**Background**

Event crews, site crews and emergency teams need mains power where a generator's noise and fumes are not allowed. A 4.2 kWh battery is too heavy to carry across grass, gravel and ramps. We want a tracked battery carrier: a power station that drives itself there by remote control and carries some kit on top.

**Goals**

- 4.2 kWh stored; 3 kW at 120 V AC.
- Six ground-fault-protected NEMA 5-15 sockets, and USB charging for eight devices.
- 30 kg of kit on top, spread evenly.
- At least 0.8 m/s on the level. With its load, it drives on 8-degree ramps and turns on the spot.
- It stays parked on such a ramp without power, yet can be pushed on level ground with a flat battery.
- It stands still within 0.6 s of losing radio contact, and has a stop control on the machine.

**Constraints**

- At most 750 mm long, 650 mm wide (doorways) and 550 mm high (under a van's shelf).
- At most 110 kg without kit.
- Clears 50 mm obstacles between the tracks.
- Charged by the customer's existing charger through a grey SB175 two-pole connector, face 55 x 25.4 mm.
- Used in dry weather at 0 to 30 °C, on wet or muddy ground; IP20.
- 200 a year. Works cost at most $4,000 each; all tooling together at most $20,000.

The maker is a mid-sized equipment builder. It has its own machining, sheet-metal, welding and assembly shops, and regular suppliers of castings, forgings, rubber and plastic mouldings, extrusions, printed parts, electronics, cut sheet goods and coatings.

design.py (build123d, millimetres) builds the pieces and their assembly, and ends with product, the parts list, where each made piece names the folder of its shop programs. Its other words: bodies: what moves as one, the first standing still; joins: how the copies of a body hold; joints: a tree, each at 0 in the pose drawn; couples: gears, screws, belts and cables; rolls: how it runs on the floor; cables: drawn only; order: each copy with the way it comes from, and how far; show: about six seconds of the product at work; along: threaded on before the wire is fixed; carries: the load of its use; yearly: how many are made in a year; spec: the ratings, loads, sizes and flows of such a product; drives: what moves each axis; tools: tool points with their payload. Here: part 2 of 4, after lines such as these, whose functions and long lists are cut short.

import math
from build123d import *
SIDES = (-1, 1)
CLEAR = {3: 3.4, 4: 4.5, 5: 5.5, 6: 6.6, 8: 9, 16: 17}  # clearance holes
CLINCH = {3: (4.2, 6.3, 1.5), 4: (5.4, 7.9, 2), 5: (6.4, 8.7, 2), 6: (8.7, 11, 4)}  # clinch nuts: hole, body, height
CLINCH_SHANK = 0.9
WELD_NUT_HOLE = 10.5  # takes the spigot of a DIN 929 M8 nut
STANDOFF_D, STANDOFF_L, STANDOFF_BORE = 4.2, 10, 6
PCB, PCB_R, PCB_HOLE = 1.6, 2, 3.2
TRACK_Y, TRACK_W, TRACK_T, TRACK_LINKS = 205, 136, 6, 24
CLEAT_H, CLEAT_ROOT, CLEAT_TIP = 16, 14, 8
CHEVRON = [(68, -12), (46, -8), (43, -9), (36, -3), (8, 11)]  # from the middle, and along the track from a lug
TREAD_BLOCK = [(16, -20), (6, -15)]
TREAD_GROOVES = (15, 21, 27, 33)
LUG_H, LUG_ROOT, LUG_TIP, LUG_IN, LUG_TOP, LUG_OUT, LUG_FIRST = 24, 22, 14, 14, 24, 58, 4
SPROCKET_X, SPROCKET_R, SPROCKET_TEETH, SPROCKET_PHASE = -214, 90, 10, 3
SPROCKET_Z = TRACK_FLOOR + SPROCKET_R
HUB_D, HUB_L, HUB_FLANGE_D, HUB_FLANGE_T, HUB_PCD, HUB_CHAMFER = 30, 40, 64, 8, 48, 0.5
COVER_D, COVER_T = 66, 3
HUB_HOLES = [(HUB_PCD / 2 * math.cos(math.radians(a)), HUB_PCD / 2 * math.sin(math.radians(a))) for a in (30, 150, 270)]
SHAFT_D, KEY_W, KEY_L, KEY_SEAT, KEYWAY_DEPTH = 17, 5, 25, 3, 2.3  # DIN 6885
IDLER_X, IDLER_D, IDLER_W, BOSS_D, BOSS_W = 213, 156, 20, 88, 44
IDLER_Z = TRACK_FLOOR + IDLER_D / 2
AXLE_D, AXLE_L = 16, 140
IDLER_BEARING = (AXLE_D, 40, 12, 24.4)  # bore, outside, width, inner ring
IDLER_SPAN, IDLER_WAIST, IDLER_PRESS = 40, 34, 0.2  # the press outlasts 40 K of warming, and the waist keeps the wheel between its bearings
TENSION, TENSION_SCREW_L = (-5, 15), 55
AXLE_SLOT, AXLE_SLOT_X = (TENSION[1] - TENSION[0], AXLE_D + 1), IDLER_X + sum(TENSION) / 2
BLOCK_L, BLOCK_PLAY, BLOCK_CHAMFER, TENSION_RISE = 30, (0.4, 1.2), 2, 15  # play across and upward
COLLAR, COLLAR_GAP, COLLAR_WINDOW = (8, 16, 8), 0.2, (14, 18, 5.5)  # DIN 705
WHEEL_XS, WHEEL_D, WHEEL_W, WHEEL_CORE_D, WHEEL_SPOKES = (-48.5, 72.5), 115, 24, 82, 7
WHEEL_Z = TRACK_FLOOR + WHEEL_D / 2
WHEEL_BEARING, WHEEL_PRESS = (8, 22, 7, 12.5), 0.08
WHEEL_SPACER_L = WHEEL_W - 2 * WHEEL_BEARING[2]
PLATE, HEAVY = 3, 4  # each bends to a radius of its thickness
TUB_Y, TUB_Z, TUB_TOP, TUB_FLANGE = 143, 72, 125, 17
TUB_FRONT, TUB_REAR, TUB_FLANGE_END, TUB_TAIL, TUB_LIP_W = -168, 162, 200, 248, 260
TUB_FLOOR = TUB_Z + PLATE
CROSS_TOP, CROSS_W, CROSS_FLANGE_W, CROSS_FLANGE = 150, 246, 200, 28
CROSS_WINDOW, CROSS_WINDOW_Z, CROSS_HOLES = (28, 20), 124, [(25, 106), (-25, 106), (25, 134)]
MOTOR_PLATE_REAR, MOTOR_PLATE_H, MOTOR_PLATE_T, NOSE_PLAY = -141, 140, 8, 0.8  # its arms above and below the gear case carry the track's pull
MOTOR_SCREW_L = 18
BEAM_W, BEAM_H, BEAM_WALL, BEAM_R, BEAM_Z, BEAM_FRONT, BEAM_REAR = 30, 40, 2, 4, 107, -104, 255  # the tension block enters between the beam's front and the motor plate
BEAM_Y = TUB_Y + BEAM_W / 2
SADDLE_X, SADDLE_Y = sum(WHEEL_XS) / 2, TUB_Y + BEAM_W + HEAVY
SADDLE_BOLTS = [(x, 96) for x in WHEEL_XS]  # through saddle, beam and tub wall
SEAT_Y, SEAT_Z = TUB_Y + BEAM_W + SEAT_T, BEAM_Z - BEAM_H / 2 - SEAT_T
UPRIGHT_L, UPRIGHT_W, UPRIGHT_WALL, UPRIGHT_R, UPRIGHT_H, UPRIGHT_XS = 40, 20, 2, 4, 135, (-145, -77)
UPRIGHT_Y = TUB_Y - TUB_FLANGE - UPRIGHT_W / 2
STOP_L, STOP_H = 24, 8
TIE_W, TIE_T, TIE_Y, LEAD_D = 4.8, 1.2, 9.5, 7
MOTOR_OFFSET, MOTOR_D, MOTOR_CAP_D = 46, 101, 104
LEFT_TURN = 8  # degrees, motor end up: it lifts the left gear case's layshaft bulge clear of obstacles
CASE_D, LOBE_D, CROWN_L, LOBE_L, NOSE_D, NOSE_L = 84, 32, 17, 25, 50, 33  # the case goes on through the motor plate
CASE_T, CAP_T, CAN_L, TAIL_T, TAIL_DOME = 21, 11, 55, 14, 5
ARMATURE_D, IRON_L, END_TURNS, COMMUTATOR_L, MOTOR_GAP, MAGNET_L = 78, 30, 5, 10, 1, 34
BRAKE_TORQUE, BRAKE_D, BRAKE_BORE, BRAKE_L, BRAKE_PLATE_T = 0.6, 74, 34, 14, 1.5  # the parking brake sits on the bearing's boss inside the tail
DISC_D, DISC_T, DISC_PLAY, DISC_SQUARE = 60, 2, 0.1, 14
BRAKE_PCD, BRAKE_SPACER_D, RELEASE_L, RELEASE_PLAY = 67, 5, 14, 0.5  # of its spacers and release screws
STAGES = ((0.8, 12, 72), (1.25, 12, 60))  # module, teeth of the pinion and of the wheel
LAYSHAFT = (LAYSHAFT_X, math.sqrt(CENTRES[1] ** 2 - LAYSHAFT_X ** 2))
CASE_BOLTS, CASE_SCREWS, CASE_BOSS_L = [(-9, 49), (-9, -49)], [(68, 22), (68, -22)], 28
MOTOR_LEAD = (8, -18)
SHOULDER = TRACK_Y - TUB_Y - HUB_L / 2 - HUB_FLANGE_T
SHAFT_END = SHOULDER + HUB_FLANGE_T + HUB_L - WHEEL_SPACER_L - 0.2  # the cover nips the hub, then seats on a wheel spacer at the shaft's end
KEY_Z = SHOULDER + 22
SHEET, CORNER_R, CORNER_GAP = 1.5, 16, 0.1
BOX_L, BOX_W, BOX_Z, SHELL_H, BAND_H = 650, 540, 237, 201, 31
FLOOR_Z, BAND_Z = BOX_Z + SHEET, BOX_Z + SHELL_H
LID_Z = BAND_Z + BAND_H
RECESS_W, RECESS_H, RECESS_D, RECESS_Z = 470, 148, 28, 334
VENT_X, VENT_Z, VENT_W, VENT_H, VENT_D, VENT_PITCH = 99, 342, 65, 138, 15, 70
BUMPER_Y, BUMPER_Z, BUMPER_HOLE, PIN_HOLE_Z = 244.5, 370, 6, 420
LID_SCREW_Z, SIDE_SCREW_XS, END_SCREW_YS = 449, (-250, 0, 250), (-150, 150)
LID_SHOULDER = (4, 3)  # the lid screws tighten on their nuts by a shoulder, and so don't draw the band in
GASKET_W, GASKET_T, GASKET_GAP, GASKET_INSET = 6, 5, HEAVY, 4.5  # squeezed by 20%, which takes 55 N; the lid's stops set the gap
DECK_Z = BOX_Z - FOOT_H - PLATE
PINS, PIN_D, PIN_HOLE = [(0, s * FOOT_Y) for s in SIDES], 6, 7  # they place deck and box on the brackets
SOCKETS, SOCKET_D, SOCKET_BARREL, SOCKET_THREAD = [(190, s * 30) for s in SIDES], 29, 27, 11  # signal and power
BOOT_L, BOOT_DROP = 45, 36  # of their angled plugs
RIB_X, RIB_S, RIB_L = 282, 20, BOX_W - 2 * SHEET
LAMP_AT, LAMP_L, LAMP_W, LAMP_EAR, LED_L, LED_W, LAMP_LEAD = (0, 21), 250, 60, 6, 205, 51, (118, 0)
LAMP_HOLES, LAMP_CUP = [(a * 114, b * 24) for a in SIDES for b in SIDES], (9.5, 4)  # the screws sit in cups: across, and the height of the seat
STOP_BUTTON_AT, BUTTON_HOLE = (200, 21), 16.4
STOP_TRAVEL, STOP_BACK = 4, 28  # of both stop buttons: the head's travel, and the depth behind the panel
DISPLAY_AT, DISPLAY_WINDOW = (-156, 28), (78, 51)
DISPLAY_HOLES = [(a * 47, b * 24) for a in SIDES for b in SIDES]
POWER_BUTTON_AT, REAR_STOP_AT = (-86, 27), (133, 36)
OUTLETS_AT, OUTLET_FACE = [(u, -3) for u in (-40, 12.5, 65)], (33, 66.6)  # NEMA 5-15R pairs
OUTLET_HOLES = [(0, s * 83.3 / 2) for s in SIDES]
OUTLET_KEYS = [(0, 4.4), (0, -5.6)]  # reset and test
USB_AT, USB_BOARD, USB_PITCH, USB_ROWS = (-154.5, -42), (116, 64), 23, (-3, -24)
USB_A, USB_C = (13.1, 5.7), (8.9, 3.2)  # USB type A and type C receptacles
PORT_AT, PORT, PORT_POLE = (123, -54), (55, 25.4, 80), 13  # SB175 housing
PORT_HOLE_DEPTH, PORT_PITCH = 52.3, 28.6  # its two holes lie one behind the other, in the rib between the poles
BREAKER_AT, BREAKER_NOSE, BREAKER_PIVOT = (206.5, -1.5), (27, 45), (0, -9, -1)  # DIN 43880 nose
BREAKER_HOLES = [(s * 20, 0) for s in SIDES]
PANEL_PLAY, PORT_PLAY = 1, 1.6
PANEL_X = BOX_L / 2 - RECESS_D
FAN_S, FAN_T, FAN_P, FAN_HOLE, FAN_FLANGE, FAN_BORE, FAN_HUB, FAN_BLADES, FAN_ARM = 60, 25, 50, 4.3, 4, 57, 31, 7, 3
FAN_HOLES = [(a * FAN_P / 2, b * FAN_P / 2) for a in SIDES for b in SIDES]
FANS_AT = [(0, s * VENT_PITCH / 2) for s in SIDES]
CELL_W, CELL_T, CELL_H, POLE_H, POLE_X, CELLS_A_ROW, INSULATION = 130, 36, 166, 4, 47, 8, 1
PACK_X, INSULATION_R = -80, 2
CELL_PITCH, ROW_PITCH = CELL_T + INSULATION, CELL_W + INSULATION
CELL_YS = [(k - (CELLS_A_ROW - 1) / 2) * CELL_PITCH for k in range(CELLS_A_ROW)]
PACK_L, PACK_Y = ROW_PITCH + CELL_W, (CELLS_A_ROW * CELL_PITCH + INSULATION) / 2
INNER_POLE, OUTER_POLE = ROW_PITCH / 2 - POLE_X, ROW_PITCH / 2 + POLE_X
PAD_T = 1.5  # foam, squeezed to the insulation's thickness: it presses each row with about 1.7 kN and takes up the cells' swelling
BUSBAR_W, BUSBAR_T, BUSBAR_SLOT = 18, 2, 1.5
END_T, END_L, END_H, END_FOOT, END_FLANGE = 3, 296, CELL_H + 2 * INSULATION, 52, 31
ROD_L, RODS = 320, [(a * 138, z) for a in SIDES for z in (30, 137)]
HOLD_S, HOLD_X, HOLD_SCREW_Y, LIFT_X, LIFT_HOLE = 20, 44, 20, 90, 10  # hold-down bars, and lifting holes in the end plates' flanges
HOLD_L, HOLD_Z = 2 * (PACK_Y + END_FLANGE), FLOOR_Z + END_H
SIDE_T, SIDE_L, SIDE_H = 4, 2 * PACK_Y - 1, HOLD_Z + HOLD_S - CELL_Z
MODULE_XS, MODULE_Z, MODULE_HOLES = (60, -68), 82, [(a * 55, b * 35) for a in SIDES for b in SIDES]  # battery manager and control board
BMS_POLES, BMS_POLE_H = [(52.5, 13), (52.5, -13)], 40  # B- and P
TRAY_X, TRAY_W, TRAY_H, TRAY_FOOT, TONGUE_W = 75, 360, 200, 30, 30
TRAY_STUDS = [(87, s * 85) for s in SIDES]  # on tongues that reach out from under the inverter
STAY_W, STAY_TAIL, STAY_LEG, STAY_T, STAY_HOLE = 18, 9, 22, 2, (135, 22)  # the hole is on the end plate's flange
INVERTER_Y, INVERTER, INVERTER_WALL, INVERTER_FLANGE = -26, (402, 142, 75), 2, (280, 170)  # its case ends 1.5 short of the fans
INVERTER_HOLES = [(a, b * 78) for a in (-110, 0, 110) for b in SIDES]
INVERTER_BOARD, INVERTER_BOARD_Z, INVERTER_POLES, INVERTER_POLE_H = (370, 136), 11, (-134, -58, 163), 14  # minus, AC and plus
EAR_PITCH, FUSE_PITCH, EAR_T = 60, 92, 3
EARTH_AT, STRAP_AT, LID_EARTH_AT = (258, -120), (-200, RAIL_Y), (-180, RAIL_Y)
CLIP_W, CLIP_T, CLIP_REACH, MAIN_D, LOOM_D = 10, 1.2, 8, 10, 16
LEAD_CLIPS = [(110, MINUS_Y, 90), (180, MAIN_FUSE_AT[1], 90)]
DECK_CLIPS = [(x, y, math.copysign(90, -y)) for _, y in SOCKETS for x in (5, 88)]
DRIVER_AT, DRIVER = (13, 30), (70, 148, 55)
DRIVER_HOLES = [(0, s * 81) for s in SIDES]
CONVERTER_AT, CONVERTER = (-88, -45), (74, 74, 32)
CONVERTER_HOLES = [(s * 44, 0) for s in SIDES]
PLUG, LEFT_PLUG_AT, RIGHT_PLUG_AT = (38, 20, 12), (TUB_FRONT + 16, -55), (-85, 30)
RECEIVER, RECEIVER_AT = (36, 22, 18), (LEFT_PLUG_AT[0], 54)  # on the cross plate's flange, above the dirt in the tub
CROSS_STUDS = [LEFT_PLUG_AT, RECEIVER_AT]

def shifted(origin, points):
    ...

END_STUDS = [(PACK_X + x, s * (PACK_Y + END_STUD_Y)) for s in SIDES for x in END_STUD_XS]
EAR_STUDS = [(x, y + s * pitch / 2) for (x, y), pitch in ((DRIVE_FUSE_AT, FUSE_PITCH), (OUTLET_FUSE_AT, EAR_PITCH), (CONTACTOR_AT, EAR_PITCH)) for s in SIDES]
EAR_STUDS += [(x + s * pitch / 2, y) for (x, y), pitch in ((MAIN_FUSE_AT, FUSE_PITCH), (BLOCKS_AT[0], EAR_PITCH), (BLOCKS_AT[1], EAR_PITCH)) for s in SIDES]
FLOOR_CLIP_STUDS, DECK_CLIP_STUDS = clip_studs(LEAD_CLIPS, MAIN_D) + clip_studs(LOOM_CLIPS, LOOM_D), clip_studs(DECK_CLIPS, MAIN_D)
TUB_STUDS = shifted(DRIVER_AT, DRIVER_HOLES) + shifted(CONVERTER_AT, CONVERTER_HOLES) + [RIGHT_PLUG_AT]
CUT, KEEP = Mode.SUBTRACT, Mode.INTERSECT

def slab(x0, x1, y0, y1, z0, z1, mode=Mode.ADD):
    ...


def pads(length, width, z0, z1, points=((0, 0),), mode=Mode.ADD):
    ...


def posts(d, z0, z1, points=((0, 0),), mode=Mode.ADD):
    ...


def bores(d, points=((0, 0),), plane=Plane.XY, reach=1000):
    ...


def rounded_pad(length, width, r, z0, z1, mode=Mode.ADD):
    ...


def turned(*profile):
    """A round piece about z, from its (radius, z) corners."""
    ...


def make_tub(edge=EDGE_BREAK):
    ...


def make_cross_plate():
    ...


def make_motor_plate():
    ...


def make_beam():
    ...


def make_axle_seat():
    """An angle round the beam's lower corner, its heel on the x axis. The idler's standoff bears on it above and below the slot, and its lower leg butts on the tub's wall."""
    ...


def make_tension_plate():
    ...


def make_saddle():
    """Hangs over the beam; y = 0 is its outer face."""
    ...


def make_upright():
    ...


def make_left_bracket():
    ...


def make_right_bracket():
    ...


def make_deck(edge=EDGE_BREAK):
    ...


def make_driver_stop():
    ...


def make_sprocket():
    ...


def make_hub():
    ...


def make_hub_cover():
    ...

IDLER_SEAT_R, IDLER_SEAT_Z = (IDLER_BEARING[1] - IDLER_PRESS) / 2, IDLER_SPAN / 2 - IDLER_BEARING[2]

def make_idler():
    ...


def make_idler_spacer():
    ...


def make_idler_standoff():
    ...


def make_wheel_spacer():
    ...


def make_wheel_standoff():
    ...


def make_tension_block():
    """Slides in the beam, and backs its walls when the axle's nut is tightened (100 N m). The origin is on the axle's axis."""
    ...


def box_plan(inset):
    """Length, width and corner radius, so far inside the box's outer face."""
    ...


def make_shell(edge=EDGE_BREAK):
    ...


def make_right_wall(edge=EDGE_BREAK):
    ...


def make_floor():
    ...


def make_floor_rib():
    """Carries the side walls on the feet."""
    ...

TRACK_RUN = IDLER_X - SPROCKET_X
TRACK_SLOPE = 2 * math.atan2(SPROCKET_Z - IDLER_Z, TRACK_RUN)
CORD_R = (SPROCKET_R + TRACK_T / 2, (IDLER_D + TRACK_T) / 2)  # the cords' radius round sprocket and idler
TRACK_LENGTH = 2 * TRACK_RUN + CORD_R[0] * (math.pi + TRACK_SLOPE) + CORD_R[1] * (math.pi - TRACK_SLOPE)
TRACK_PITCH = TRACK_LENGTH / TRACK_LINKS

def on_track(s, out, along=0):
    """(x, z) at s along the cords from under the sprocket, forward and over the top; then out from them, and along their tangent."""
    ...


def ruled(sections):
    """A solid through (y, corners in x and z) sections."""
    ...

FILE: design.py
def make_track():
    top, turns = TRACK_T / 2 + CLEAT_H, [0, CORD_R[0] * (math.pi + TRACK_SLOPE), CORD_R[0] * (math.pi + TRACK_SLOPE) + TRACK_RUN, TRACK_LENGTH - TRACK_RUN]

    def cleat(s, rows, root, tip):
        return ruled([(y, [on_track(s + u, 1, -root / 2), on_track(s + u - tip / 2, top), on_track(s + u + tip / 2, top), on_track(s + u, 1, root / 2)])
                      for y, u in [(-y, u) for y, u in rows] + rows[::-1]])

    def lug(s, side):
        rows = [(LUG_IN, LUG_H, LUG_ROOT, LUG_TIP), (LUG_TOP, LUG_H, LUG_ROOT, LUG_TIP), (LUG_OUT, 1.5, LUG_TIP, LUG_TIP - 4)]
        return ruled([(side * y, [on_track(s, -1.5, -root / 2), on_track(s, -TRACK_T / 2 - high, -tip / 2), on_track(s, -TRACK_T / 2 - high, tip / 2), on_track(s, -1.5, root / 2)]) for y, high, root, tip in rows])

    def groove(s, y0, y1, floor, width):
        return ruled([(y, [on_track(s, floor, -width / 2), on_track(s, floor + 3, -width / 2), on_track(s, floor + 3, width / 2), on_track(s, floor, width / 2)]) for y in (y0, y1)])

    links = [LUG_FIRST + k * TRACK_PITCH for k in range(TRACK_LINKS)]
    with BuildPart() as track:
        with BuildSketch(Plane.XZ):
            for out, mode in ((TRACK_T / 2, Mode.ADD), (-TRACK_T / 2, CUT)):
                with BuildLine():
                    for a, b, c in ((turns[0], turns[1], turns[2]), (turns[2], turns[3], turns[0])):
                        ThreePointArc(on_track(a, out), on_track((a + b) / 2, out), on_track(b, out))
                        Line(on_track(b, out), on_track(c, out))
                make_face(mode=mode)
        extrude(amount=TRACK_W / 2, both=True)
        add([groove(s + u, side * 22, side * 62, TRACK_T / 2 - 0.8, 2.5) for s in links for u in TREAD_GROOVES for side in SIDES], mode=CUT)
        add([cleat(s, rows, root, tip) for s in links for rows, root, tip in ((CHEVRON, CLEAT_ROOT, CLEAT_TIP), (TREAD_BLOCK, CLEAT_ROOT - 2, CLEAT_TIP - 3))])
        add([groove(s + CHEVRON[-1][1], -7, 7, top - 2, 2) for s in links] + [groove(s - 10, side * 49, side * 65, top - 2, 1.5) for s in links for side in SIDES], mode=CUT)  # sipes
        add([lug(s, side) for s in links for side in SIDES])
    return track.part


def make_wheel_tyre():
    with BuildPart() as tyre:
        with BuildSketch(Plane.XZ):
            with BuildLine():
                root, side = WHEEL_CORE_D / 2, WHEEL_W / 2
                ThreePointArc((WHEEL_D / 2 - side, -side), (WHEEL_D / 2, 0), (WHEEL_D / 2 - side, side))
                Polyline((WHEEL_D / 2 - side, side), (root, side - 1), (root, 1 - side), (WHEEL_D / 2 - side, -side))
            make_face()
        revolve(axis=Axis.Z)
    return tyre.part


def make_wheel_core():
    with BuildSketch() as spoke:
        for arc in (((12, -5), (25, 1), (36, 15)), ((13, 0), (23, 6), (31, 23))):
            with BuildLine(mode=Mode.PRIVATE) as line:
                ThreePointArc(*arc)
            SlotArc(line.edge(), 3.2)
    with BuildPart() as core:
        posts(WHEEL_CORE_D, 1 - WHEEL_W / 2, WHEEL_W / 2 - 1)
        bores(WHEEL_CORE_D - 8)
        with BuildSketch():
            with PolarLocations(0, WHEEL_SPOKES):
                add(spoke.sketch)
        extrude(amount=WHEEL_W / 2 - 3, both=True)
        posts(30, -WHEEL_W / 2, WHEEL_W / 2)
        bores(18)
        for s in SIDES:
            posts(WHEEL_BEARING[1] - WHEEL_PRESS, s * WHEEL_SPACER_L / 2, s * WHEEL_W / 2, mode=CUT)
    return core.part


def make_inner_ring(bore, outside, width, ring):
    with BuildPart() as inner:
        posts(ring, 0, width)
        bores(bore)
    return inner.part


def make_outer_ring(bore, outside, width, ring):
    with BuildPart() as outer:
        posts(outside, 0, width)
        posts(outside - 4, 0, 0.3, mode=CUT)
        posts(outside - 4, width - 0.3, width, mode=CUT)
        bores(ring + 0.2)
    return outer.part


# Bought: the gearmotor. Its two spur stages are drawn as pitch cylinders

MOTOR = (MOTOR_OFFSET, 0)
CAN_TOP = -CASE_T - CAP_T
CAN_END = CAN_TOP - CAN_L
TAIL_END = CAN_END - TAIL_T
BRAKE_SEAT, RELEASE_SEAT = TAIL_END + 3, TAIL_END + 0.5
BRAKE_TOP = BRAKE_SEAT + BRAKE_L
DISC_Z = BRAKE_TOP - BRAKE_PLATE_T - DISC_PLAY - DISC_T
RELEASE_SCREWS = shifted(MOTOR, [(0, s * BRAKE_PCD / 2) for s in SIDES])  # between the tail's ribs
IRON_Z = CAN_TOP - MOTOR_GAP - END_TURNS - IRON_L
COMMUTATOR_Z = IRON_Z - END_TURNS - COMMUTATOR_L
FIRST_STAGE, SECOND_STAGE = (-18.5, -9.5), (-9, 13)  # the teeth's faces
ARMATURE_BEARING, OUTPUT_BEARING, INNER_BEARING = (10, 26, 8), (20, 42, 12), (12, 28, 8)  # 6000, which the layshaft has too, 6004 and 6001
CAP_SEAT, CROWN_SEAT = -CASE_T - ARMATURE_BEARING[2], SECOND_STAGE[1] + 2  # where the bearings in the cap and in the case begin
PITCH_DS = [(module * pinion, module * wheel) for module, pinion, wheel in STAGES]


def make_gear_case():
    with BuildPart() as case:
        with BuildSketch():
            for centre, d in (((0, 0), CASE_D), (LAYSHAFT, 65), (MOTOR, 76)):
                with Locations(centre):
                    Circle(d / 2)
            with Locations(*[(MOTOR_OFFSET + 37 * math.cos(math.radians(a)), 37 * math.sin(math.radians(a))) for a in (-60, -15, 15)]):
                Circle(3)  # ribs
        extrude(amount=-CASE_T)
        posts(15, -CASE_BOSS_L, 0, CASE_BOLTS)
        pads(15, 2 * CASE_BOLTS[0][1], -CASE_T, 0, [(CASE_BOLTS[0][0], 0)])
        posts(14, -CASE_T, 0, CASE_SCREWS)
        add(turned((0, 0), (CASE_D / 2, 0), (CASE_D / 2, CROWN_L - 1), (CASE_D / 2 - 1, CROWN_L), (NOSE_D / 2 + 3, CROWN_L + 2), (NOSE_D / 2, NOSE_L), (0, NOSE_L)))
        posts(LOBE_D, 0, LOBE_L, [LAYSHAFT])
        for centre, d, top in (((0, 0), PITCH_DS[1][1], SECOND_STAGE[1]), (LAYSHAFT, PITCH_DS[1][0], CROWN_SEAT), (LAYSHAFT, PITCH_DS[0][1], FIRST_STAGE[1]), (MOTOR, PITCH_DS[0][0], FIRST_STAGE[1])):
            posts(d + 3.5, -CASE_T, top + 0.5, [centre], CUT)  # the motor's cap closes the greased room
        posts(ARMATURE_BEARING[1], CROWN_SEAT, CROWN_SEAT + ARMATURE_BEARING[2], [LAYSHAFT], CUT)
        posts(OUTPUT_BEARING[1] - 4, 0, CROWN_SEAT, mode=CUT)
        posts(OUTPUT_BEARING[1], CROWN_SEAT, NOSE_L, mode=CUT)
        bores(CLEAR[6], CASE_BOLTS)
        posts(6, -12, 0, CASE_SCREWS, CUT)
    return case.part


def make_motor_cap():
    """The motor's end shield and the gear case's back, with the inner bearings of all three shafts."""
    with BuildPart() as cap:
        posts(MOTOR_CAP_D, CAN_TOP, -CASE_T, [MOTOR])
        chamfer(cap.edges().sort_by(Axis.Z)[-1], 1.5)
        posts(CASE_D - 2, -CASE_T - 3, -CASE_T)
        posts(65, -CASE_T - 3, -CASE_T, [LAYSHAFT])
        posts(INNER_BEARING[1] + 8, CAN_TOP, -CASE_T)
        posts(15, -CASE_BOSS_L, -CASE_T, CASE_BOLTS, CUT)
        posts(ARMATURE_BEARING[1], CAP_SEAT, -CASE_T, [MOTOR, LAYSHAFT], CUT)
        posts(INNER_BEARING[1], CAP_SEAT, -CASE_T, mode=CUT)
        bores(ARMATURE_BEARING[0] + 2, [MOTOR])
    return cap.part


def make_motor_can():
    with BuildPart() as can:
        posts(MOTOR_D, CAN_END, CAN_TOP, [MOTOR])
        bores(MOTOR_D - 6, [MOTOR])
        with BuildSketch(Plane.XY.offset(IRON_Z + (IRON_L - MAGNET_L) / 2)):  # four magnets
            with Locations(MOTOR):
                Circle(MOTOR_D / 2 - 2)
                Circle(ARMATURE_D / 2 + MOTOR_GAP, mode=CUT)
                Rectangle(MOTOR_D, 14, mode=CUT)
                Rectangle(14, MOTOR_D, mode=CUT)
        extrude(amount=MAGNET_L)
    return can.part


def make_motor_tail():
    r, end, boss = MOTOR_CAP_D / 2 - 0.5, TAIL_END, BRAKE_BORE / 2
    with BuildPart() as tail:
        with Locations(MOTOR):
            add(turned((0, end - TAIL_DOME), (15, end - TAIL_DOME), (17, end - 2), (r - 7, end + 1), (r - 6, end), (r - 2, end), (r, end + 2), (r, CAN_END),
                       (r - 4, CAN_END), (r - 4, end + 4), (BRAKE_D / 2 + 1, BRAKE_SEAT), (boss, BRAKE_SEAT), (boss, end + 6), (13, end + 6), (13, end - 2), (0, end - 2)))
            with PolarLocations(0, 8, 22.5):
                add(ruled([(y, [(14, end - TAIL_DOME), (r - 5, end), (r - 5, end + 2), (14, end - 1)]) for y in (-1, 1)]))
        posts(11, end - 3, end + 2, [MOTOR_LEAD])
        posts(7, end - TAIL_DOME, RELEASE_SEAT, RELEASE_SCREWS, CUT)
        bores(CLEAR[3], RELEASE_SCREWS)
    return tail.part


def make_brake_body():
    """Springs clamp the disc between a pressure plate and the end plate. The coil draws the pressure plate back, and so do the two release screws when they are tightened.
    Coil, springs and pressure plate are drawn as one block, with the disc free"""
    face = DISC_Z - DISC_PLAY
    with BuildPart() as body:
        posts(BRAKE_D, BRAKE_SEAT, face, [MOTOR])
        with Locations(MOTOR):
            with PolarLocations(BRAKE_PCD / 2, 3):
                posts(BRAKE_SPACER_D, face, BRAKE_TOP)
        posts(BRAKE_D, BRAKE_TOP - BRAKE_PLATE_T, BRAKE_TOP, [MOTOR])
        bores(BRAKE_BORE, [MOTOR])
        posts(3, BRAKE_SEAT, face, RELEASE_SCREWS, CUT)  # tapped M3 in the pressure plate
    return body.part


def make_brake_disc():
    """Lined on both faces; it floats on the armature's square."""
    with BuildPart() as disc:
        posts(DISC_D, DISC_Z, DISC_Z + DISC_T, [MOTOR])
        pads(DISC_SQUARE + DISC_PLAY, DISC_SQUARE + DISC_PLAY, DISC_Z, DISC_Z + DISC_T, [MOTOR], CUT)
    return disc.part


def make_armature():
    with BuildPart() as armature:
        posts(ARMATURE_D, IRON_Z, IRON_Z + IRON_L, [MOTOR])
        with Locations((*MOTOR, CAN_END + CAN_L / 2)):
            with PolarLocations(ARMATURE_D / 2 - 1, 16):
                Box(6, 2.5, CAN_L, mode=CUT)
        posts(ARMATURE_D - 12, IRON_Z - END_TURNS, IRON_Z + IRON_L + END_TURNS, [MOTOR])  # windings
        posts(28, COMMUTATOR_Z, COMMUTATOR_Z + COMMUTATOR_L, [MOTOR])  # commutator
        pads(DISC_SQUARE, DISC_SQUARE, DISC_Z - DISC_T, COMMUTATOR_Z, [MOTOR])  # drives the brake's disc
        posts(ARMATURE_BEARING[0] - 0.04, TAIL_END - 1.5, FIRST_STAGE[0], [MOTOR])
        posts(PITCH_DS[0][0] - 0.4, *FIRST_STAGE, [MOTOR])
    return armature.part


def make_layshaft():
    with BuildPart() as layshaft:
        posts(ARMATURE_BEARING[0] - 0.04, CAP_SEAT + 0.5, CROWN_SEAT + ARMATURE_BEARING[2] - 0.5, [LAYSHAFT])
        posts(PITCH_DS[0][1] - 0.4, *FIRST_STAGE, [LAYSHAFT])
        posts(PITCH_DS[1][0] - 0.4, FIRST_STAGE[1], SECOND_STAGE[1], [LAYSHAFT])
    return layshaft.part


def make_output_shaft():
    with BuildPart() as shaft:
        posts(SHAFT_D - 0.02, SHOULDER, SHAFT_END)
        chamfer(shaft.edges().sort_by(Axis.Z)[-1], 0.5)
        posts(OUTPUT_BEARING[0] - 0.04, SECOND_STAGE[1], SHOULDER)
        posts(PITCH_DS[1][1] - 0.4, *SECOND_STAGE)
        posts(OUTPUT_BEARING[0], -CASE_T + 0.2, SECOND_STAGE[0])
        posts(INNER_BEARING[0] - 0.04, CAP_SEAT + 0.5, -CASE_T + 0.2)
        with BuildSketch(Plane((SHAFT_D / 2 - KEY_SEAT, 0, KEY_Z), (0, 0, 1), (1, 0, 0))):
            SlotOverall(KEY_L, KEY_W)
        extrude(amount=KEY_W, mode=CUT)
        posts(8, SHAFT_END - 18, SHAFT_END, mode=CUT)
    return shaft.part


def make_ring(bore, outside, width):
    with BuildPart() as ring:
        posts(outside, 0, width)
        bores(bore)
    return ring.part


def make_key():
    with BuildPart() as key:
        with BuildSketch():
            SlotOverall(KEY_L, KEY_W)
        extrude(amount=KEY_W)
    return key.part


# Bought: panel parts, each from the panel's face at z = 0. The lamp's switch and the outlets' keys are drawn fixed


def make_lamp_base():
    with BuildPart() as base:
        rounded_pad(LAMP_L, LAMP_W, 5, 0, 2)
        posts(8, -5, 0, [LAMP_LEAD])
        bores(CLEAR[4], LAMP_HOLES)
    return base.part


def make_lamp_led():
    with BuildPart() as led:
        rounded_pad(LED_L, LED_W, 6, 2, 8)
        pads(LED_L - 8, 0.8, 7.6, 8, [(0, 4 * k) for k in range(-5, 6)], CUT)
    return led.part


def make_lamp_cover():
    with BuildPart() as cover:
        rounded_pad(LED_L + 5, LED_W + 5, 8, 2, 10)
        fillet(cover.edges().group_by(Axis.Z)[-1], 2)
        rounded_pad(LAMP_L, LAMP_W, 5, 2, LAMP_EAR)
        rounded_pad(LED_L + 1, LED_W + 1, 6, 2, 8.5, CUT)
        bores(CLEAR[4], LAMP_HOLES)
        posts(LAMP_CUP[0], LAMP_CUP[1], LAMP_EAR, LAMP_HOLES, CUT)
        posts(10, 2, LAMP_EAR, [(LAMP_L / 2 - 2, 6)])  # nib for a lead that leaves sideways
        bores(10, [(LAMP_HOLES[0][0], 0)])
    return cover.part


def make_lamp_switch():
    with BuildPart() as switch:
        posts(10, 2, 10)
        fillet(switch.edges().sort_by(Axis.Z)[-1], 2)
    return switch.part


def make_button_body():
    with BuildPart() as body:
        add(turned((0, -26), (7, -26), (7, -15), (8, -15), (8, 0), (9, 0), (9, 1.2), (8.2, 2), (7.2, 2), (7.2, 1.75), (6.1, 1.75), (6.1, -3.1), (0, -3.1)))
        pads(0.5, 2.8, -33, -26, [(-4, 0), (0, 0), (4, 0), (0, -4), (0, 4)])
    return body.part


def make_button_cap():
    with BuildPart() as cap:
        posts(12, -0.5, 2.3)
        fillet(cap.edges().sort_by(Axis.Z)[-1], 0.25)
    return cap.part

def make_button_nut():
    with BuildPart() as nut:
        with BuildSketch(Plane.XY.offset(-2)):
            RegularPolygon(9, 6, major_radius=False)
            Circle(8.04, mode=CUT)
        extrude(amount=-3)
    return nut.part


def make_stop_body():
    return turned((0, -STOP_BACK), (7, -STOP_BACK), (7, -15), (8, -15), (8, 0), (11, 0), (11, 6), (6.1, 6), (6.1, -3.1), (0, -3.1))


def make_stop_head():
    """A mushroom that stays inside the panel's recess."""
    return turned((0, 1), (6, 1), (6, 10.5), (18, 10.5), (20, 13), (20, 18), (17, 21.5), (10, 23.5), (0, 24))


def make_display():
    with BuildPart() as display:
        pads(DISPLAY_WINDOW[0] - PANEL_PLAY, DISPLAY_WINDOW[1] - PANEL_PLAY, -2, -0.2)
        pads(DISPLAY_WINDOW[0] + 8, DISPLAY_WINDOW[1] + 6, -STANDOFF_L, -2)
        pads(102, 58, -STANDOFF_L - PCB, -STANDOFF_L)
        pads(14, 8, -STANDOFF_L - 8, -STANDOFF_L - PCB)
        bores(PCB_HOLE, DISPLAY_HOLES)
    return display.part


def make_outlet_face():
    with BuildPart() as face:
        rounded_pad(*OUTLET_FACE, 1.5, -1, 0.8)
        pads(14.4, 7.6, -0.2, 0.8, OUTLET_KEYS, CUT)
        with BuildSketch():
            with Locations((0, 26), (0, -16.6)):
                with Locations((-6.35, 0)):
                    Rectangle(2.2, 8.6)
                with Locations((6.35, 0)):
                    Rectangle(2.2, 7)
                with Locations((0, -11.9)):
                    Circle(2.6)
                    Rectangle(5.2, 2.6, align=(Align.CENTER, Align.MAX))
            with Locations((-14.3, -6), (14.3, -6)):
                Rectangle(1.8, 3.2)  # status lamps
        extrude(amount=2, both=True, mode=CUT)
    return face.part


def make_outlet_key():
    with BuildPart() as key:
        rounded_pad(14, 7.2, 0.8, -0.2, 1.6)
    return key.part


def make_outlet_body():
    with BuildPart() as body:
        pads(OUTLET_FACE[0] - 1, OUTLET_FACE[1] - 1, -STANDOFF_L, -1)
        pads(43, 68, -40, -STANDOFF_L)
        pads(18, 100, -STANDOFF_L - PCB, -STANDOFF_L)
        bores(CLEAR[3], OUTLET_HOLES)
    return body.part


def make_usb_a_socket():
    with BuildPart() as socket:
        pads(*USB_A, 0, STANDOFF_L)
        pads(12.5, 5.1, 1, STANDOFF_L, mode=CUT)
        pads(11.1, 1.8, 1, STANDOFF_L - 0.5, [(0, 1.2)])
    return socket.part


def make_usb_c_socket():
    with BuildPart() as socket:
        with BuildSketch():
            SlotOverall(*USB_C)
        extrude(amount=STANDOFF_L)
        with BuildSketch(Plane.XY.offset(STANDOFF_L)):
            SlotOverall(8.34, 2.56)
            Rectangle(6.7, 0.7, mode=CUT)
        extrude(amount=-6.2, mode=CUT)
    return socket.part


def make_port_housing():
    with BuildPart() as housing:
        rounded_pad(PORT[0], PORT[1], 4, -PORT[2], -1)
        pads(21, 10.5, -30, 0, [(s * PORT_POLE, 4.5) for s in SIDES], CUT)
        pads(5, 10, -30, 0, [(0, -8)], CUT)
        pads(PORT[0], 3, -25, 0, [(0, 1.5 - PORT[1] / 2)], CUT)
        bores(CLEAR[5], [(0, s * PORT_PITCH / 2 - PORT_HOLE_DEPTH) for s in SIDES], Plane.XZ)
    return housing.part


def make_port_contact():
    with BuildPart() as contact:
        pads(12, 2, -30, -4)
    return contact.part


def make_breaker_body():
    with BuildPart() as body:
        pads(*BREAKER_NOSE, -SHEET, 3)
        pads(BREAKER_NOSE[0], 81, -62, -SHEET)
        pads(52, 14, -8, -SHEET)
        pads(14, 22, -8, 3, [BREAKER_PIVOT[:2]], CUT)
        posts(3, -8, 0, BREAKER_HOLES, CUT)
    return body.part


def make_breaker_lever():
    """About its pivot, the x axis; the handle points along z."""
    with BuildPart() as lever:
        Cylinder(6.5, 13.6, rotation=(0, 90, 0))
        pads(13.6, 5, 0, 14)
        pads(21, 6, 10, 16)
    return lever.part


def make_fan_frame():
    with BuildPart() as frame:
        for z in (0, FAN_T - FAN_FLANGE):
            rounded_pad(FAN_S, FAN_S, 4, z, z + FAN_FLANGE)
        posts(FAN_S - 0.4, 0, FAN_T)
        bores(FAN_BORE)
        posts(FAN_HUB, 0, FAN_ARM)
        with PolarLocations((FAN_BORE + FAN_HUB) / 4, 3, -90):
            pads((FAN_BORE - FAN_HUB) / 2 + 2, 3.8, 0, FAN_ARM)
        bores(FAN_HOLE, FAN_HOLES)
    return frame.part


def make_fan_rotor():
    low, high, tip = FAN_ARM + 0.4, FAN_T - 0.5, FAN_BORE / 2 - 0.8
    with BuildPart() as blade:
        for r, lean in ((FAN_HUB / 2 - 4, 55), (tip + 2, 40)):
            with BuildSketch(Plane((r, 0, (low + high) / 2), (0, math.cos(math.radians(lean)), math.sin(math.radians(lean))), (1, 0, 0))):
                Rectangle((high - low - 3) / math.sin(math.radians(lean)), 1)
        loft()
        posts(2 * tip, low, high, mode=KEEP)
    with BuildPart() as rotor:
        posts(FAN_HUB, low, high)
        with PolarLocations(0, FAN_BLADES):
            add(blade.part)
    return rotor.part


# Bought: battery, inverter and switchgear


def make_cell():
    poles = [(s * POLE_X, 0) for s in SIDES]
    with BuildPart() as cell:
        rounded_pad(CELL_W, CELL_T, 3, 0, CELL_H)
        posts(16, CELL_H, CELL_H + POLE_H, poles)
        posts(6, CELL_H + POLE_H - 8, CELL_H + POLE_H, poles, CUT)
        posts(14, CELL_H - 1, CELL_H, mode=CUT)  # safety vent
    return cell.part


def make_bms():
    with BuildPart() as bms:
        pads(130, 82, 0, PCB)
        pads(86, 80, PCB, 12)
        pads(3, 44, 9, 12, [(8 * k, -14) for k in range(-4, 5)], CUT)
        pads(16, 18, PCB, BMS_POLE_H, BMS_POLES)
        pads(124, 6, PCB, 8, [(0, 44)])  # sense socket
        pads(124, 6, 0, PCB, [(0, 44)])
        bores(PCB_HOLE, MODULE_HOLES)
    return bms.part


def make_inverter_case():
    """An extruded tunnel, open to the fans at one end and slotted at the other. The board lies on its ribs, and the heat sinks are fast to its walls."""
    (length, width, height), t, floor = INVERTER, INVERTER_WALL, 3
    with BuildPart() as case:
        pads(length, width, floor, height)
        pads(length - 2 * t, width - 2 * t, floor + t, height - t, mode=CUT)
        pads(length - 2 * t, 3, floor + t, INVERTER_BOARD_Z, [(0, y) for y in (-62, -20, 20, 62)])
        for s in SIDES:
            slab(-INVERTER_FLANGE[0] / 2, INVERTER_FLANGE[0] / 2, s * (width / 2 - t), s * INVERTER_FLANGE[1] / 2, 0, t)
            slab(-INVERTER_FLANGE[0] / 2, INVERTER_FLANGE[0] / 2, s * (width / 2 - t), s * width / 2, t, floor)
        bores(CLEAR[4], INVERTER_HOLES)
        with BuildSketch(Plane.YZ.offset(-length / 2)):
            with Locations(*[(v, floor + t + FAN_BORE / 2) for _, v in FANS_AT]):
                Circle(FAN_BORE / 2 - 1)
        extrude(amount=t, mode=CUT)
        pads(2 * t, 7, INVERTER_BOARD_Z, height - 3 * t, [(length / 2, 9 * k) for k in range(-7, 8)], CUT)
    return case.part


def make_inverter_board():
    with BuildPart() as pcb:
        pads(*INVERTER_BOARD, 0, PCB)
    return pcb.part


def make_inverter_sink():
    with BuildPart() as sink:
        pads(140, 36, 0, 60)
        pads(140, 4, 6, 60, [(0, 6.8 * k) for k in range(-2, 3)], CUT)
    return sink.part


def make_inverter_transformer():
    with BuildPart() as transformer:
        pads(55, 22, 0, 50)
        rounded_pad(38, 48, 8, 6, 44)
    return transformer.part


def make_inverter_choke():
    with BuildPart() as choke:
        posts(48, 0, 28)
        bores(16)
        fillet(choke.edges().filter_by(GeomType.CIRCLE), 6)
    return choke.part


def make_inverter_capacitor():
    with BuildPart() as capacitor:
        posts(28, 0, 48)
        fillet(capacitor.edges().sort_by(Axis.Z)[-1], 2)
    return capacitor.part


def make_inverter_terminal():
    with BuildPart() as terminal:
        pads(20, 22, 0, INVERTER_POLE_H)
    return terminal.part


def eared(length, width, height, pitch=EAR_PITCH):
    """A housing with a mounting ear to each side in y."""
    with BuildPart() as housing:
        rounded_pad(length, width, 3, 0, height)
        chamfer(housing.edges().group_by(Axis.Z)[-1], 1.5)
        rounded_pad(20, pitch + 16, 4, 0, EAR_T)
        bores(CLEAR[6], [(0, s * pitch / 2) for s in SIDES])
    return housing.part


def make_fuse():
    return eared(30, 72, 26, FUSE_PITCH)


def make_outlet_fuse():
    return eared(42, 42, 34)


def make_contactor():
    return eared(42, 42, 34)


def make_bus_block():
    return eared(60, 40, 50)


def make_cable_lug():
    with BuildPart() as lug:
        posts(13, 0, BUSBAR_T)
        slab(0, 16, -5, 5, 0, BUSBAR_T)
        with Locations((22, 0, 5)):
            Cylinder(5, 16, rotation=(0, 90, 0))
        slab(12, 16, -3, 3, 0, 5)
        bores(6.4)
    return lug.part


# Bought: drive electrics


def make_driver():
    with BuildPart() as driver:
        pads(DRIVER[0], DRIVER[1], 0, DRIVER[2])
        chamfer(driver.edges().filter_by(Axis.Y).group_by(Axis.Z)[-1], 3)
        pads(30, DRIVER[1] + 28, 0, 2)
        bores(CLEAR[4], DRIVER_HOLES)
    return driver.part


def make_converter():
    with BuildPart() as converter:
        pads(CONVERTER[0], CONVERTER[1], 2, CONVERTER[2])
        pads(CONVERTER[0], 3.5, 20, CONVERTER[2], [(0, 6 * k) for k in range(-5, 6)], CUT)
    return converter.part


def make_converter_base():
    with BuildPart() as base:
        rounded_pad(CONVERTER[0] + 28, CONVERTER[1] + 28, 3, 0, 2)
        bores(CLEAR[4], CONVERTER_HOLES)
    return base.part


def make_receiver():
    with BuildPart() as receiver:
        rounded_pad(RECEIVER[0], RECEIVER[1], 2, 0, RECEIVER[2])
        posts(3, RECEIVER[2], RECEIVER[2] + 30, [(12, 0)])  # aerial
        posts(12, 2, RECEIVER[2], mode=CUT)
        bores(CLEAR[4])
    return receiver.part


def make_motor_plug():
    with BuildPart() as plug:
        rounded_pad(PLUG[0], PLUG[1], 2, 0, PLUG[2])
        pads(1, PLUG[1], PLUG[2] - 1, PLUG[2], [(8, 0)], CUT)
        posts(12, 2, PLUG[2], mode=CUT)
        bores(CLEAR[4])
    return plug.part


# Bought: seals, plugs and fasteners


def make_gasket():
    with BuildPart() as gasket:
        for inset, mode in ((SHEET + GASKET_INSET, Mode.ADD), (SHEET + GASKET_INSET + GASKET_W, CUT)):
            rounded_pad(*box_plan(inset), 0, GASKET_T, mode)
    return gasket.part


def make_floor_socket():
    """Its flange seals on the floor's underside; z points down."""
    r, barrel = SOCKET_D / 2, SOCKET_BARREL / 2
    return turned((0, -SOCKET_THREAD), (r, -SOCKET_THREAD), (r, 0), (r + 4, 0), (r + 4, 3), (barrel, 3), (barrel, 23), (barrel - 1, 24), (0, 24))


def make_chassis_plug():
    with BuildPart() as plug:
        posts(SOCKET_BARREL + 10, 10, 29)  # coupling ring
        posts(26, 29, BOOT_DROP + 10)
        fillet(plug.edges().sort_by(Axis.Z)[-1], 5)
        with Locations((-BOOT_L / 2, 0, BOOT_DROP)):
            Cylinder(8, BOOT_L, rotation=(0, 90, 0))
        posts(SOCKET_BARREL, 10, 24, mode=CUT)
    return plug.part


def make_p_clip(d):
    """The cable runs along y, and the doubled tab lies on z = 0."""
    with BuildPart() as clip:
        with BuildSketch(Plane.XZ):
            Rectangle(d / 2 + CLIP_REACH + 5, 2 * CLIP_T, align=Align.MIN)
            with Locations((0, d / 2 + CLIP_T)):
                Circle(d / 2 + CLIP_T)
                Circle(d / 2, mode=CUT)
        extrude(amount=CLIP_W / 2, both=True)
        bores(CLEAR[4], [(d / 2 + CLIP_REACH, 0)])
    return clip.part


def make_bar_pad():
    with BuildPart() as pad:
        pads(HOLD_S, SIDE_L - 2, -PAD_T, 0)
    return pad.part


def make_cable_tie():
    """Through the cross plate's window and over its flange, round the left motor's lead."""
    window_top, lead_x, lead_top = CROSS_WINDOW_Z + CROSS_WINDOW[1] / 2, LEFT_PLUG_AT[0] - TUB_FRONT, CROSS_TOP + (PLUG[2] + LEAD_D) / 2
    with BuildSketch(Plane.XZ) as bundle:
        Polygon((0, window_top), (PLATE, window_top), (CROSS_FLANGE, CROSS_TOP - PLATE), (CROSS_FLANGE, CROSS_TOP), (lead_x + 2, lead_top), (lead_x - 2, lead_top), (0, CROSS_TOP - 1), align=None)
    with BuildPart() as tie:
        extrude(offset(bundle.sketch, TIE_T, mode=Mode.PRIVATE), amount=TIE_W / 2, both=True)
        pads(6, TIE_W + 3, lead_top, lead_top + 5, [(lead_x, 0)])
        extrude(bundle.sketch, amount=TIE_W, both=True, mode=CUT)
    return tie.part


def make_collar():
    with BuildPart() as collar:
        add(make_ring(*COLLAR))
        with Locations((0, COLLAR[1] / 2, COLLAR[2] / 2)):
            Cylinder(2, COLLAR[1], rotation=(90, 0, 0), mode=CUT)  # tapped M4
    return collar.part


def make_bumper():
    r = BUMPER_HOLE / 2
    with BuildPart() as bumper:
        add(turned((0, 3), (4, 3), (4, 0), (r, 0), (r, -SHEET), (r + 0.6, -SHEET), (r - 1, -5), (0, -5)))
        fillet(bumper.edges().filter_by(GeomType.CIRCLE).sort_by(Axis.Z)[-1], 2.5)
    return bumper.part


def make_tube_plug():
    with BuildPart() as plug:
        rounded_pad(BEAM_W, BEAM_H, BEAM_R, 0, 5)
        rounded_pad(BEAM_W - 2 * BEAM_WALL, BEAM_H - 2 * BEAM_WALL, BEAM_R - BEAM_WALL, -13, 0)
        rounded_pad(BEAM_W - 8, BEAM_H - 8, 1, -13, 2, CUT)
    return plug.part


HEADS = {"ISO4762": {4: (7, 4, 3), 6: (10, 6, 5), 8: (13, 8, 6), 16: (24, 16, 14)}, "ISO7380": {3: (5.7, 1.65, 2), 6: (10.5, 3.3, 4)},  # across, high, drive
         "ISO7045": {3: (5.6, 2.4, 3), 4: (8, 3.1, 4.4), 5: (9.5, 3.7, 4.9)}, "ISO4017": {8: (13, 5.3, 0)}, "fan": {5: (6.5, 1.5, 3.4)}}


def make_screw(standard, d, length):
    across, high, drive = HEADS[standard][d]
    with BuildPart() as screw:
        add(turned((0, 0), (d / 2, 0), (d / 2, 0.4 - length), (d / 2 - 0.4, -length), (0, -length)))
        if standard == "ISO4017":
            add(make_nut(0, across, high))
        elif standard == "ISO4762":
            add(turned((0, 0), (across / 2, 0), (across / 2, 0.9 * high), (0.45 * across, high), (0, high)))
        else:
            add(turned((0, 0), (across / 2, 0), (across / 2, 0.35 * high), (0.42 * across, 0.7 * high), (0.27 * across, high), (0, high)))
        if drive:
            with BuildSketch(Plane.XY.offset(high)):
                if standard in ("ISO4762", "ISO7380"):
                    RegularPolygon(drive / 2, 6, major_radius=False)
                else:
                    Rectangle(drive, drive / 4)
                    Rectangle(drive / 4, drive)
            extrude(amount=-0.55 * high, mode=CUT)
    return screw.part


def make_nut(d, flats, height, collar=0, flange=0):
    with BuildPart() as nut:
        with BuildSketch():
            RegularPolygon(flats / 2, 6, major_radius=False)
        extrude(amount=height)
        if collar:
            posts(0.9 * flats, height, collar)
        if flange:
            posts(flange, 0, 1.1)
        if d:
            bores(d)
    return nut.part


def make_flange_bolt():
    with BuildPart() as bolt:
        add(make_nut(0, 13, 8, flange=17.3))
        posts(8, -16, 0)
    return bolt.part


def make_clinch_nut(d):
    shank, body, height = CLINCH[d]
    return turned((d / 2, -CLINCH_SHANK), (shank / 2, -CLINCH_SHANK), (shank / 2, 0), (body / 2, 0), (body / 2, height), (d / 2, height))


def make_lid_screw():
    """Its shoulder seats on z = 0."""
    r, top = LID_SHOULDER[0] / 2, LID_SHOULDER[1]
    with BuildPart() as screw:
        add(turned((0, -4.5), (1.1, -4.5), (1.5, -4.1), (1.5, 0), (r, 0), (r, top), (3.5, top), (3.5, top + 1), (2.5, top + 1.8), (0, top + 1.8)))
        with BuildSketch(Plane.XY.offset(top + 1.8)):
            RegularPolygon(1, 6, major_radius=False)
        extrude(amount=-1.5, mode=CUT)
    return screw.part


def make_weld_nut():
    with BuildPart() as nut:
        add(make_nut(0, 14, 5.6))
        posts(WELD_NUT_HOLE - 0.1, -0.9, 0)  # centring spigot
        bores(8)
    return nut.part


def make_locating_pin():
    return turned((0, 0), (PIN_D / 2, 0), (PIN_D / 2, 10), (PIN_D / 2 - 1.5, 12), (0, 12))


def make_weld_standoff():
    with BuildPart() as standoff:
        posts(5, SHEET, STANDOFF_L)
        posts(3, STANDOFF_L - STANDOFF_BORE, STANDOFF_L, mode=CUT)
    return standoff.part


def make_pin(d, z0, z1):
    with BuildPart() as pin:
        posts(d, z0, z1)
    return pin.part


# Places

X, Y, Z = Vector(1, 0, 0), Vector(0, 1, 0), Vector(0, 0, 1)
ORIGIN, FLIP = Location(), Rot(180, 0, 0)


def facing(x, y, z, way):
    """Upright on a wall: z along way, y up."""
    return Plane((x, y, z), Z.cross(way), way).location


def outward(side, x, y, z):
    """On an axle of that side: z outward, x forward."""
    return Plane((x, side * y, z), -X, Y * side).location


def on(place, points, z=0):
    return [place * Pos(x, y, z) for x, y in points]


FRONT, REAR = facing(-PANEL_X, 0, RECESS_Z, -X), facing(PANEL_X, 0, RECESS_Z, X)
VENTS = [facing(VENT_X, s * (BOX_W / 2 - VENT_D), VENT_Z, Y * s) for s in SIDES]
OUTPUTS = [outward(s, SPROCKET_X, TUB_Y, SPROCKET_Z) for s in SIDES]
DRIVES = [OUTPUTS[0] * Rot(0, 0, -LEFT_TURN), OUTPUTS[1]]  # gearmotors and their plates
SHAFTS = [output * Rot(0, 0, s * SPROCKET_PHASE) for s, output in zip(SIDES, OUTPUTS)]
SPROCKETS = [shaft * Pos(0, 0, TRACK_Y - TUB_Y) for shaft in SHAFTS]
IDLERS = [outward(s, IDLER_X, TRACK_Y, IDLER_Z) for s in SIDES]
TENSIONERS = [facing(BEAM_REAR, s * BEAM_Y, IDLER_Z + TENSION_RISE, X) for s in SIDES]
COLLARS = [tensioner * Pos(0, 0, -COLLAR_GAP - COLLAR[2]) for tensioner in TENSIONERS]
WHEELS = [outward(s, x, TRACK_Y, WHEEL_Z) for s in SIDES for x in WHEEL_XS]
FANS = on(VENTS[0], FANS_AT, -SHEET)
STOPS, POWER_BUTTON = [FRONT * Pos(*STOP_BUTTON_AT), REAR * Pos(*REAR_STOP_AT)], REAR * Pos(*POWER_BUTTON_AT)
LAMP, BREAKER, PORT_PLACE = FRONT * Pos(*LAMP_AT), REAR * Pos(*BREAKER_AT), REAR * Pos(*PORT_AT)
USB = REAR * Pos(*USB_AT, -STANDOFF_L - PCB)
MODULES = [facing(PACK_X + x, -PACK_Y - STANDOFF_L, FLOOR_Z + MODULE_Z, -Y) for x in MODULE_XS]
PACK = Pos(PACK_X, 0, HOLD_Z)
INVERTER_PLACE = facing(TRAY_X, INVERTER_Y, VENT_Z, X)
INVERTER_PCB = INVERTER_PLACE * Pos(0, 0, INVERTER_BOARD_Z)
LID_SCREWS = [facing(x, s * BOX_W / 2, LID_SCREW_Z, Y * s) for s in SIDES for x in SIDE_SCREW_XS] + [facing(s * BOX_L / 2, y, LID_SCREW_Z, X * s) for s in SIDES for y in END_SCREW_YS]
PORT_SCREWS = [(PANEL_X - PORT_HOLE_DEPTH + s * PORT_PITCH / 2, PORT_AT[0]) for s in SIDES]
SOCKET_PLACES = [p * FLIP for p in on(ORIGIN, SOCKETS, BOX_Z)]
SADDLE_BOLT_HEADS = [outward(s, x, SADDLE_Y, z) for s in SIDES for x, z in SADDLE_BOLTS]
PLUGS = [Pos(*LEFT_PLUG_AT, CROSS_TOP) * Rot(0, 0, 90), Pos(*RIGHT_PLUG_AT, TUB_FLOOR)]
# The series runs zigzag from row to row, so that minus and plus come out at opposite ends of the rear row
CROSS_LINKS = [(PACK_X, y) for y in CELL_YS]
LINKS = [(PACK_X + SIDES[k % 2] * OUTER_POLE, CELL_YS[k] + CELL_PITCH / 2) for k in range(CELLS_A_ROW - 1)]
PACK_ENDS = [(PACK_X + OUTER_POLE, y) for y in (CELL_YS[0], CELL_YS[-1])]
POLES = [(PACK_X + s * x, y) for s in SIDES for y in CELL_YS for x in (INNER_POLE, OUTER_POLE)]
ROD_ENDS = [facing(PACK_X + x, s * (PACK_Y + END_T), FLOOR_Z + z, Y * s) for s in SIDES for x, z in RODS]
STAYS = on(PACK, [(STAY_HOLE[0], s * (PACK_Y + STAY_HOLE[1])) for s in SIDES])
TUB_STUD_FEET = [Pos(*p, TUB_Z) for p in TUB_STUDS] + on(ORIGIN, CROSS_STUDS, CROSS_TOP - PLATE)
LID_EARTH = Pos(*LID_EARTH_AT, LID_Z) * Rot(0, 180, 0)
STUD_SEATS = [END_T] * len(END_STUDS) + [SHEET] * len(TRAY_STUDS) + [EAR_T] * len(EAR_STUDS) + [BUSBAR_T] * 2
LEAD_CLIP_PLACES = [Pos(x, y, FLOOR_Z) * Rot(0, 0, a) for x, y, a in LEAD_CLIPS] + [Pos(x, y, DECK_Z) * Rot(0, 0, a) * FLIP for x, y, a in DECK_CLIPS]
CLIP_STUD_FEET = [(p, SHEET) for p in on(ORIGIN, FLOOR_CLIP_STUDS, BOX_Z)] + [(p * FLIP, PLATE) for p in on(ORIGIN, DECK_CLIP_STUDS, DECK_Z + PLATE)]  # with their sheets

if __name__ == "__main__":
    def copies(piece, places):
        return [place * piece for place in places]

    def along(places, *heights):
        return [place * Pos(0, 0, z) for place in places for z in heights]

    assembly = Compound(children=[
        make_tub(),  # Tub-1
        Pos(TUB_FRONT, 0, 0) * make_cross_plate(),  # Cross plate-1
        *copies(make_motor_plate(), DRIVES),  # Motor plate
        *copies(make_beam(), [Pos(0, s * BEAM_Y, BEAM_Z) for s in SIDES]),  # Beam
        *copies(make_tension_plate(), [facing(BEAM_REAR, s * BEAM_Y, BEAM_Z, X) for s in SIDES]),  # Tension plate
        *copies(make_axle_seat(), [Pos(AXLE_SLOT_X, s * SEAT_Y, SEAT_Z) * Rot(0, 0, 90 + 90 * s) for s in SIDES]),  # Axle seat
        *copies(make_saddle(), [Pos(SADDLE_X, s * SADDLE_Y, 0) * Rot(0, 0, 90 + 90 * s) for s in SIDES]),  # Saddle
        *copies(make_upright(), [Pos(x, s * UPRIGHT_Y, TUB_FLOOR) for s in SIDES for x in UPRIGHT_XS]),  # Upright
        Pos(0, UPRIGHT_W / 2 - UPRIGHT_Y, DECK_Z) * make_left_bracket(),  # Left bracket-1
        Pos(0, UPRIGHT_Y - UPRIGHT_W / 2, DECK_Z) * make_right_bracket(),  # Right bracket-1
        *copies(make_pin(4, 0, 12), TUB_STUD_FEET),  # Tub stud
        facing(DRIVER_AT[0] + DRIVER[0] / 2 + 0.5, 0, TUB_FLOOR + STOP_H / 2, X) * make_driver_stop(),  # Driver stop-1
        *copies(make_tube_plug(), [facing(BEAM_FRONT, s * BEAM_Y, BEAM_Z, -X) for s in SIDES]),  # Tube plug
        *copies(make_screw("ISO4762", 6, 50), SADDLE_BOLT_HEADS),  # Saddle bolt
        *copies(make_nut(6, 10, 5.2, 7), [p * FLIP for p in along(SADDLE_BOLT_HEADS, TUB_Y - PLATE - SADDLE_Y)]),  # Saddle nut
        *copies(make_locating_pin(), on(ORIGIN, PINS, DECK_Z - PLATE)),  # Locating pin
        Pos(0, 0, DECK_Z) * make_deck(),  # Deck-1

        *copies(make_gear_case(), DRIVES),  # Gear case
        *copies(make_motor_cap(), DRIVES),  # Motor cap
        *copies(make_motor_can(), DRIVES),  # Motor can
        *copies(make_motor_tail(), DRIVES),  # Motor tail
        *copies(make_brake_body(), DRIVES),  # Brake body
        *copies(make_brake_disc(), DRIVES),  # Brake disc
        *copies(make_screw("ISO7380", 3, RELEASE_L), [p * FLIP for d in DRIVES for p in on(d, RELEASE_SCREWS, RELEASE_SEAT - RELEASE_PLAY)]),  # Release screw
        *copies(make_armature(), DRIVES),  # Armature
        *copies(make_layshaft(), DRIVES),  # Layshaft
        *copies(make_output_shaft(), SHAFTS),  # Output shaft
        *copies(make_ring(*ARMATURE_BEARING), along([d * Pos(*MOTOR) for d in DRIVES], CAP_SEAT, TAIL_END - 2)),  # Armature bearing
        *copies(make_ring(*ARMATURE_BEARING), along([d * Pos(*LAYSHAFT) for d in DRIVES], CAP_SEAT, CROWN_SEAT)),  # Layshaft bearing
        *copies(make_ring(*OUTPUT_BEARING), along(DRIVES, CROWN_SEAT)),  # Output bearing
        *copies(make_ring(*INNER_BEARING), along(DRIVES, CAP_SEAT)),  # Inner bearing
        *copies(make_ring(*OUTPUT_BEARING[:2], 5), along(DRIVES, NOSE_L - 5)),  # Shaft seal
        *copies(make_screw("ISO4762", 6, 45), [p for d in DRIVES for p in on(d, CASE_BOLTS, MOTOR_PLATE_T)]),  # Motor bolt
        *copies(make_nut(6, 10, 5.2, 7), [p * FLIP for d in DRIVES for p in on(d, CASE_BOLTS, -CASE_BOSS_L)]),  # Motor nut
        *copies(make_screw("ISO7380", 6, MOTOR_SCREW_L), [p for d in DRIVES for p in on(d, CASE_SCREWS, MOTOR_PLATE_T)]),  # Motor screw
        *copies(make_key(), [shaft * Plane((SHAFT_D / 2 - KEY_SEAT, 0, KEY_Z), Z, X).location for shaft in SHAFTS]),  # Key
        *copies(make_hub(), along(SHAFTS, SHOULDER)),  # Hub
        *copies(make_sprocket(), SPROCKETS),  # Sprocket
        *copies(make_hub_cover(), along(SPROCKETS, HUB_L / 2)),  # Hub cover
        *copies(make_screw("ISO7380", 6, 50), [p for s in SPROCKETS for p in on(s, HUB_HOLES, HUB_L / 2 + COVER_T)]),  # Hub screw
        *copies(make_screw("ISO4017", 8, 25), along(SPROCKETS, HUB_L / 2 + COVER_T)),  # Shaft bolt

        *copies(make_tension_block(), [Pos(IDLER_X, s * BEAM_Y, IDLER_Z) for s in SIDES]),  # Tension block
        *copies(make_screw("ISO4017", 8, TENSION_SCREW_L), along(TENSIONERS, HEAVY)),  # Tension screw
        *copies(make_collar(), COLLARS),  # Tension collar
        *copies(make_pin(4, -4, 0), [p * Pos(0, COLLAR[1] / 2, COLLAR[2] / 2) * Rot(-90, 0, 0) for p in COLLARS]),  # Collar screw
        *copies(make_idler(), IDLERS),  # Idler
        *copies(make_outer_ring(*IDLER_BEARING), along(IDLERS, -IDLER_SPAN / 2, IDLER_SEAT_Z)),  # Idler outer ring
        *copies(make_inner_ring(*IDLER_BEARING), along(IDLERS, -IDLER_SPAN / 2, IDLER_SEAT_Z)),  # Idler inner ring
        *copies(make_idler_spacer(), along(IDLERS, -IDLER_SEAT_Z)),  # Idler spacer
        *copies(make_idler_standoff(), along(IDLERS, SEAT_Y - TRACK_Y)),  # Idler standoff
        *copies(make_screw("ISO4762", AXLE_D, AXLE_L), along(IDLERS, IDLER_SPAN / 2)),  # Idler axle
        *copies(make_ring(17, 30, 3), along(IDLERS, TUB_Y - PLATE - 3 - TRACK_Y)),  # Axle washer
        *copies(make_nut(AXLE_D, 24, 14.8), [p * FLIP for p in along(IDLERS, TUB_Y - PLATE - 3 - TRACK_Y)]),  # Axle nut

        *copies(make_wheel_core(), WHEELS),  # Wheel core
        *copies(make_wheel_tyre(), WHEELS),  # Wheel tyre
        *copies(make_outer_ring(*WHEEL_BEARING), along(WHEELS, -WHEEL_W / 2, WHEEL_SPACER_L / 2)),  # Wheel outer ring
        *copies(make_inner_ring(*WHEEL_BEARING), along(WHEELS, -WHEEL_W / 2, WHEEL_SPACER_L / 2)),  # Wheel inner ring
        *copies(make_wheel_spacer(), along(WHEELS, -WHEEL_SPACER_L / 2) + along(SHAFTS, SHAFT_END)),  # Wheel spacer
        *copies(make_wheel_standoff(), along(WHEELS, SADDLE_Y - TRACK_Y)),  # Wheel standoff
        *copies(make_screw("ISO4762", 8, 55), along(WHEELS, WHEEL_W / 2)),  # Wheel axle
        *copies(make_weld_nut(), [p * FLIP for p in along(WHEELS, SADDLE_Y - HEAVY - TRACK_Y)]),  # Wheel nut
        *copies(make_track(), [Pos(0, s * TRACK_Y, 0) for s in SIDES]),  # Track

        Pos(*DRIVER_AT, TUB_FLOOR) * make_driver(),  # Motor driver-1
        Pos(*CONVERTER_AT, TUB_FLOOR) * make_converter(),  # Converter-1
        Pos(*CONVERTER_AT, TUB_FLOOR) * make_converter_base(),  # Converter base-1
        Pos(*RECEIVER_AT, CROSS_TOP) * make_receiver(),  # Receiver-1
        *copies(make_motor_plug(), PLUGS),  # Motor plug
        *copies(make_nut(4, 7, 3.2, 5), along(TUB_STUD_FEET, PLATE + 2)),  # Tub nut
        *copies(make_cable_tie(), [Pos(TUB_FRONT, s * TIE_Y, 0) for s in SIDES]),  # Cable tie

        Pos(0, 0, BOX_Z) * make_floor(),  # Floor-1
        Pos(0, 0, BOX_Z) * make_shell(),  # Shell-1
        facing(0, BOX_W / 2, BOX_Z, -Y) * make_right_wall(),  # Right wall-1
        *copies(make_floor_rib(), [Pos(s * RIB_X, 0, FLOOR_Z + RIB_S / 2) * Rot(0, 0, 90) for s in SIDES]),  # Floor rib
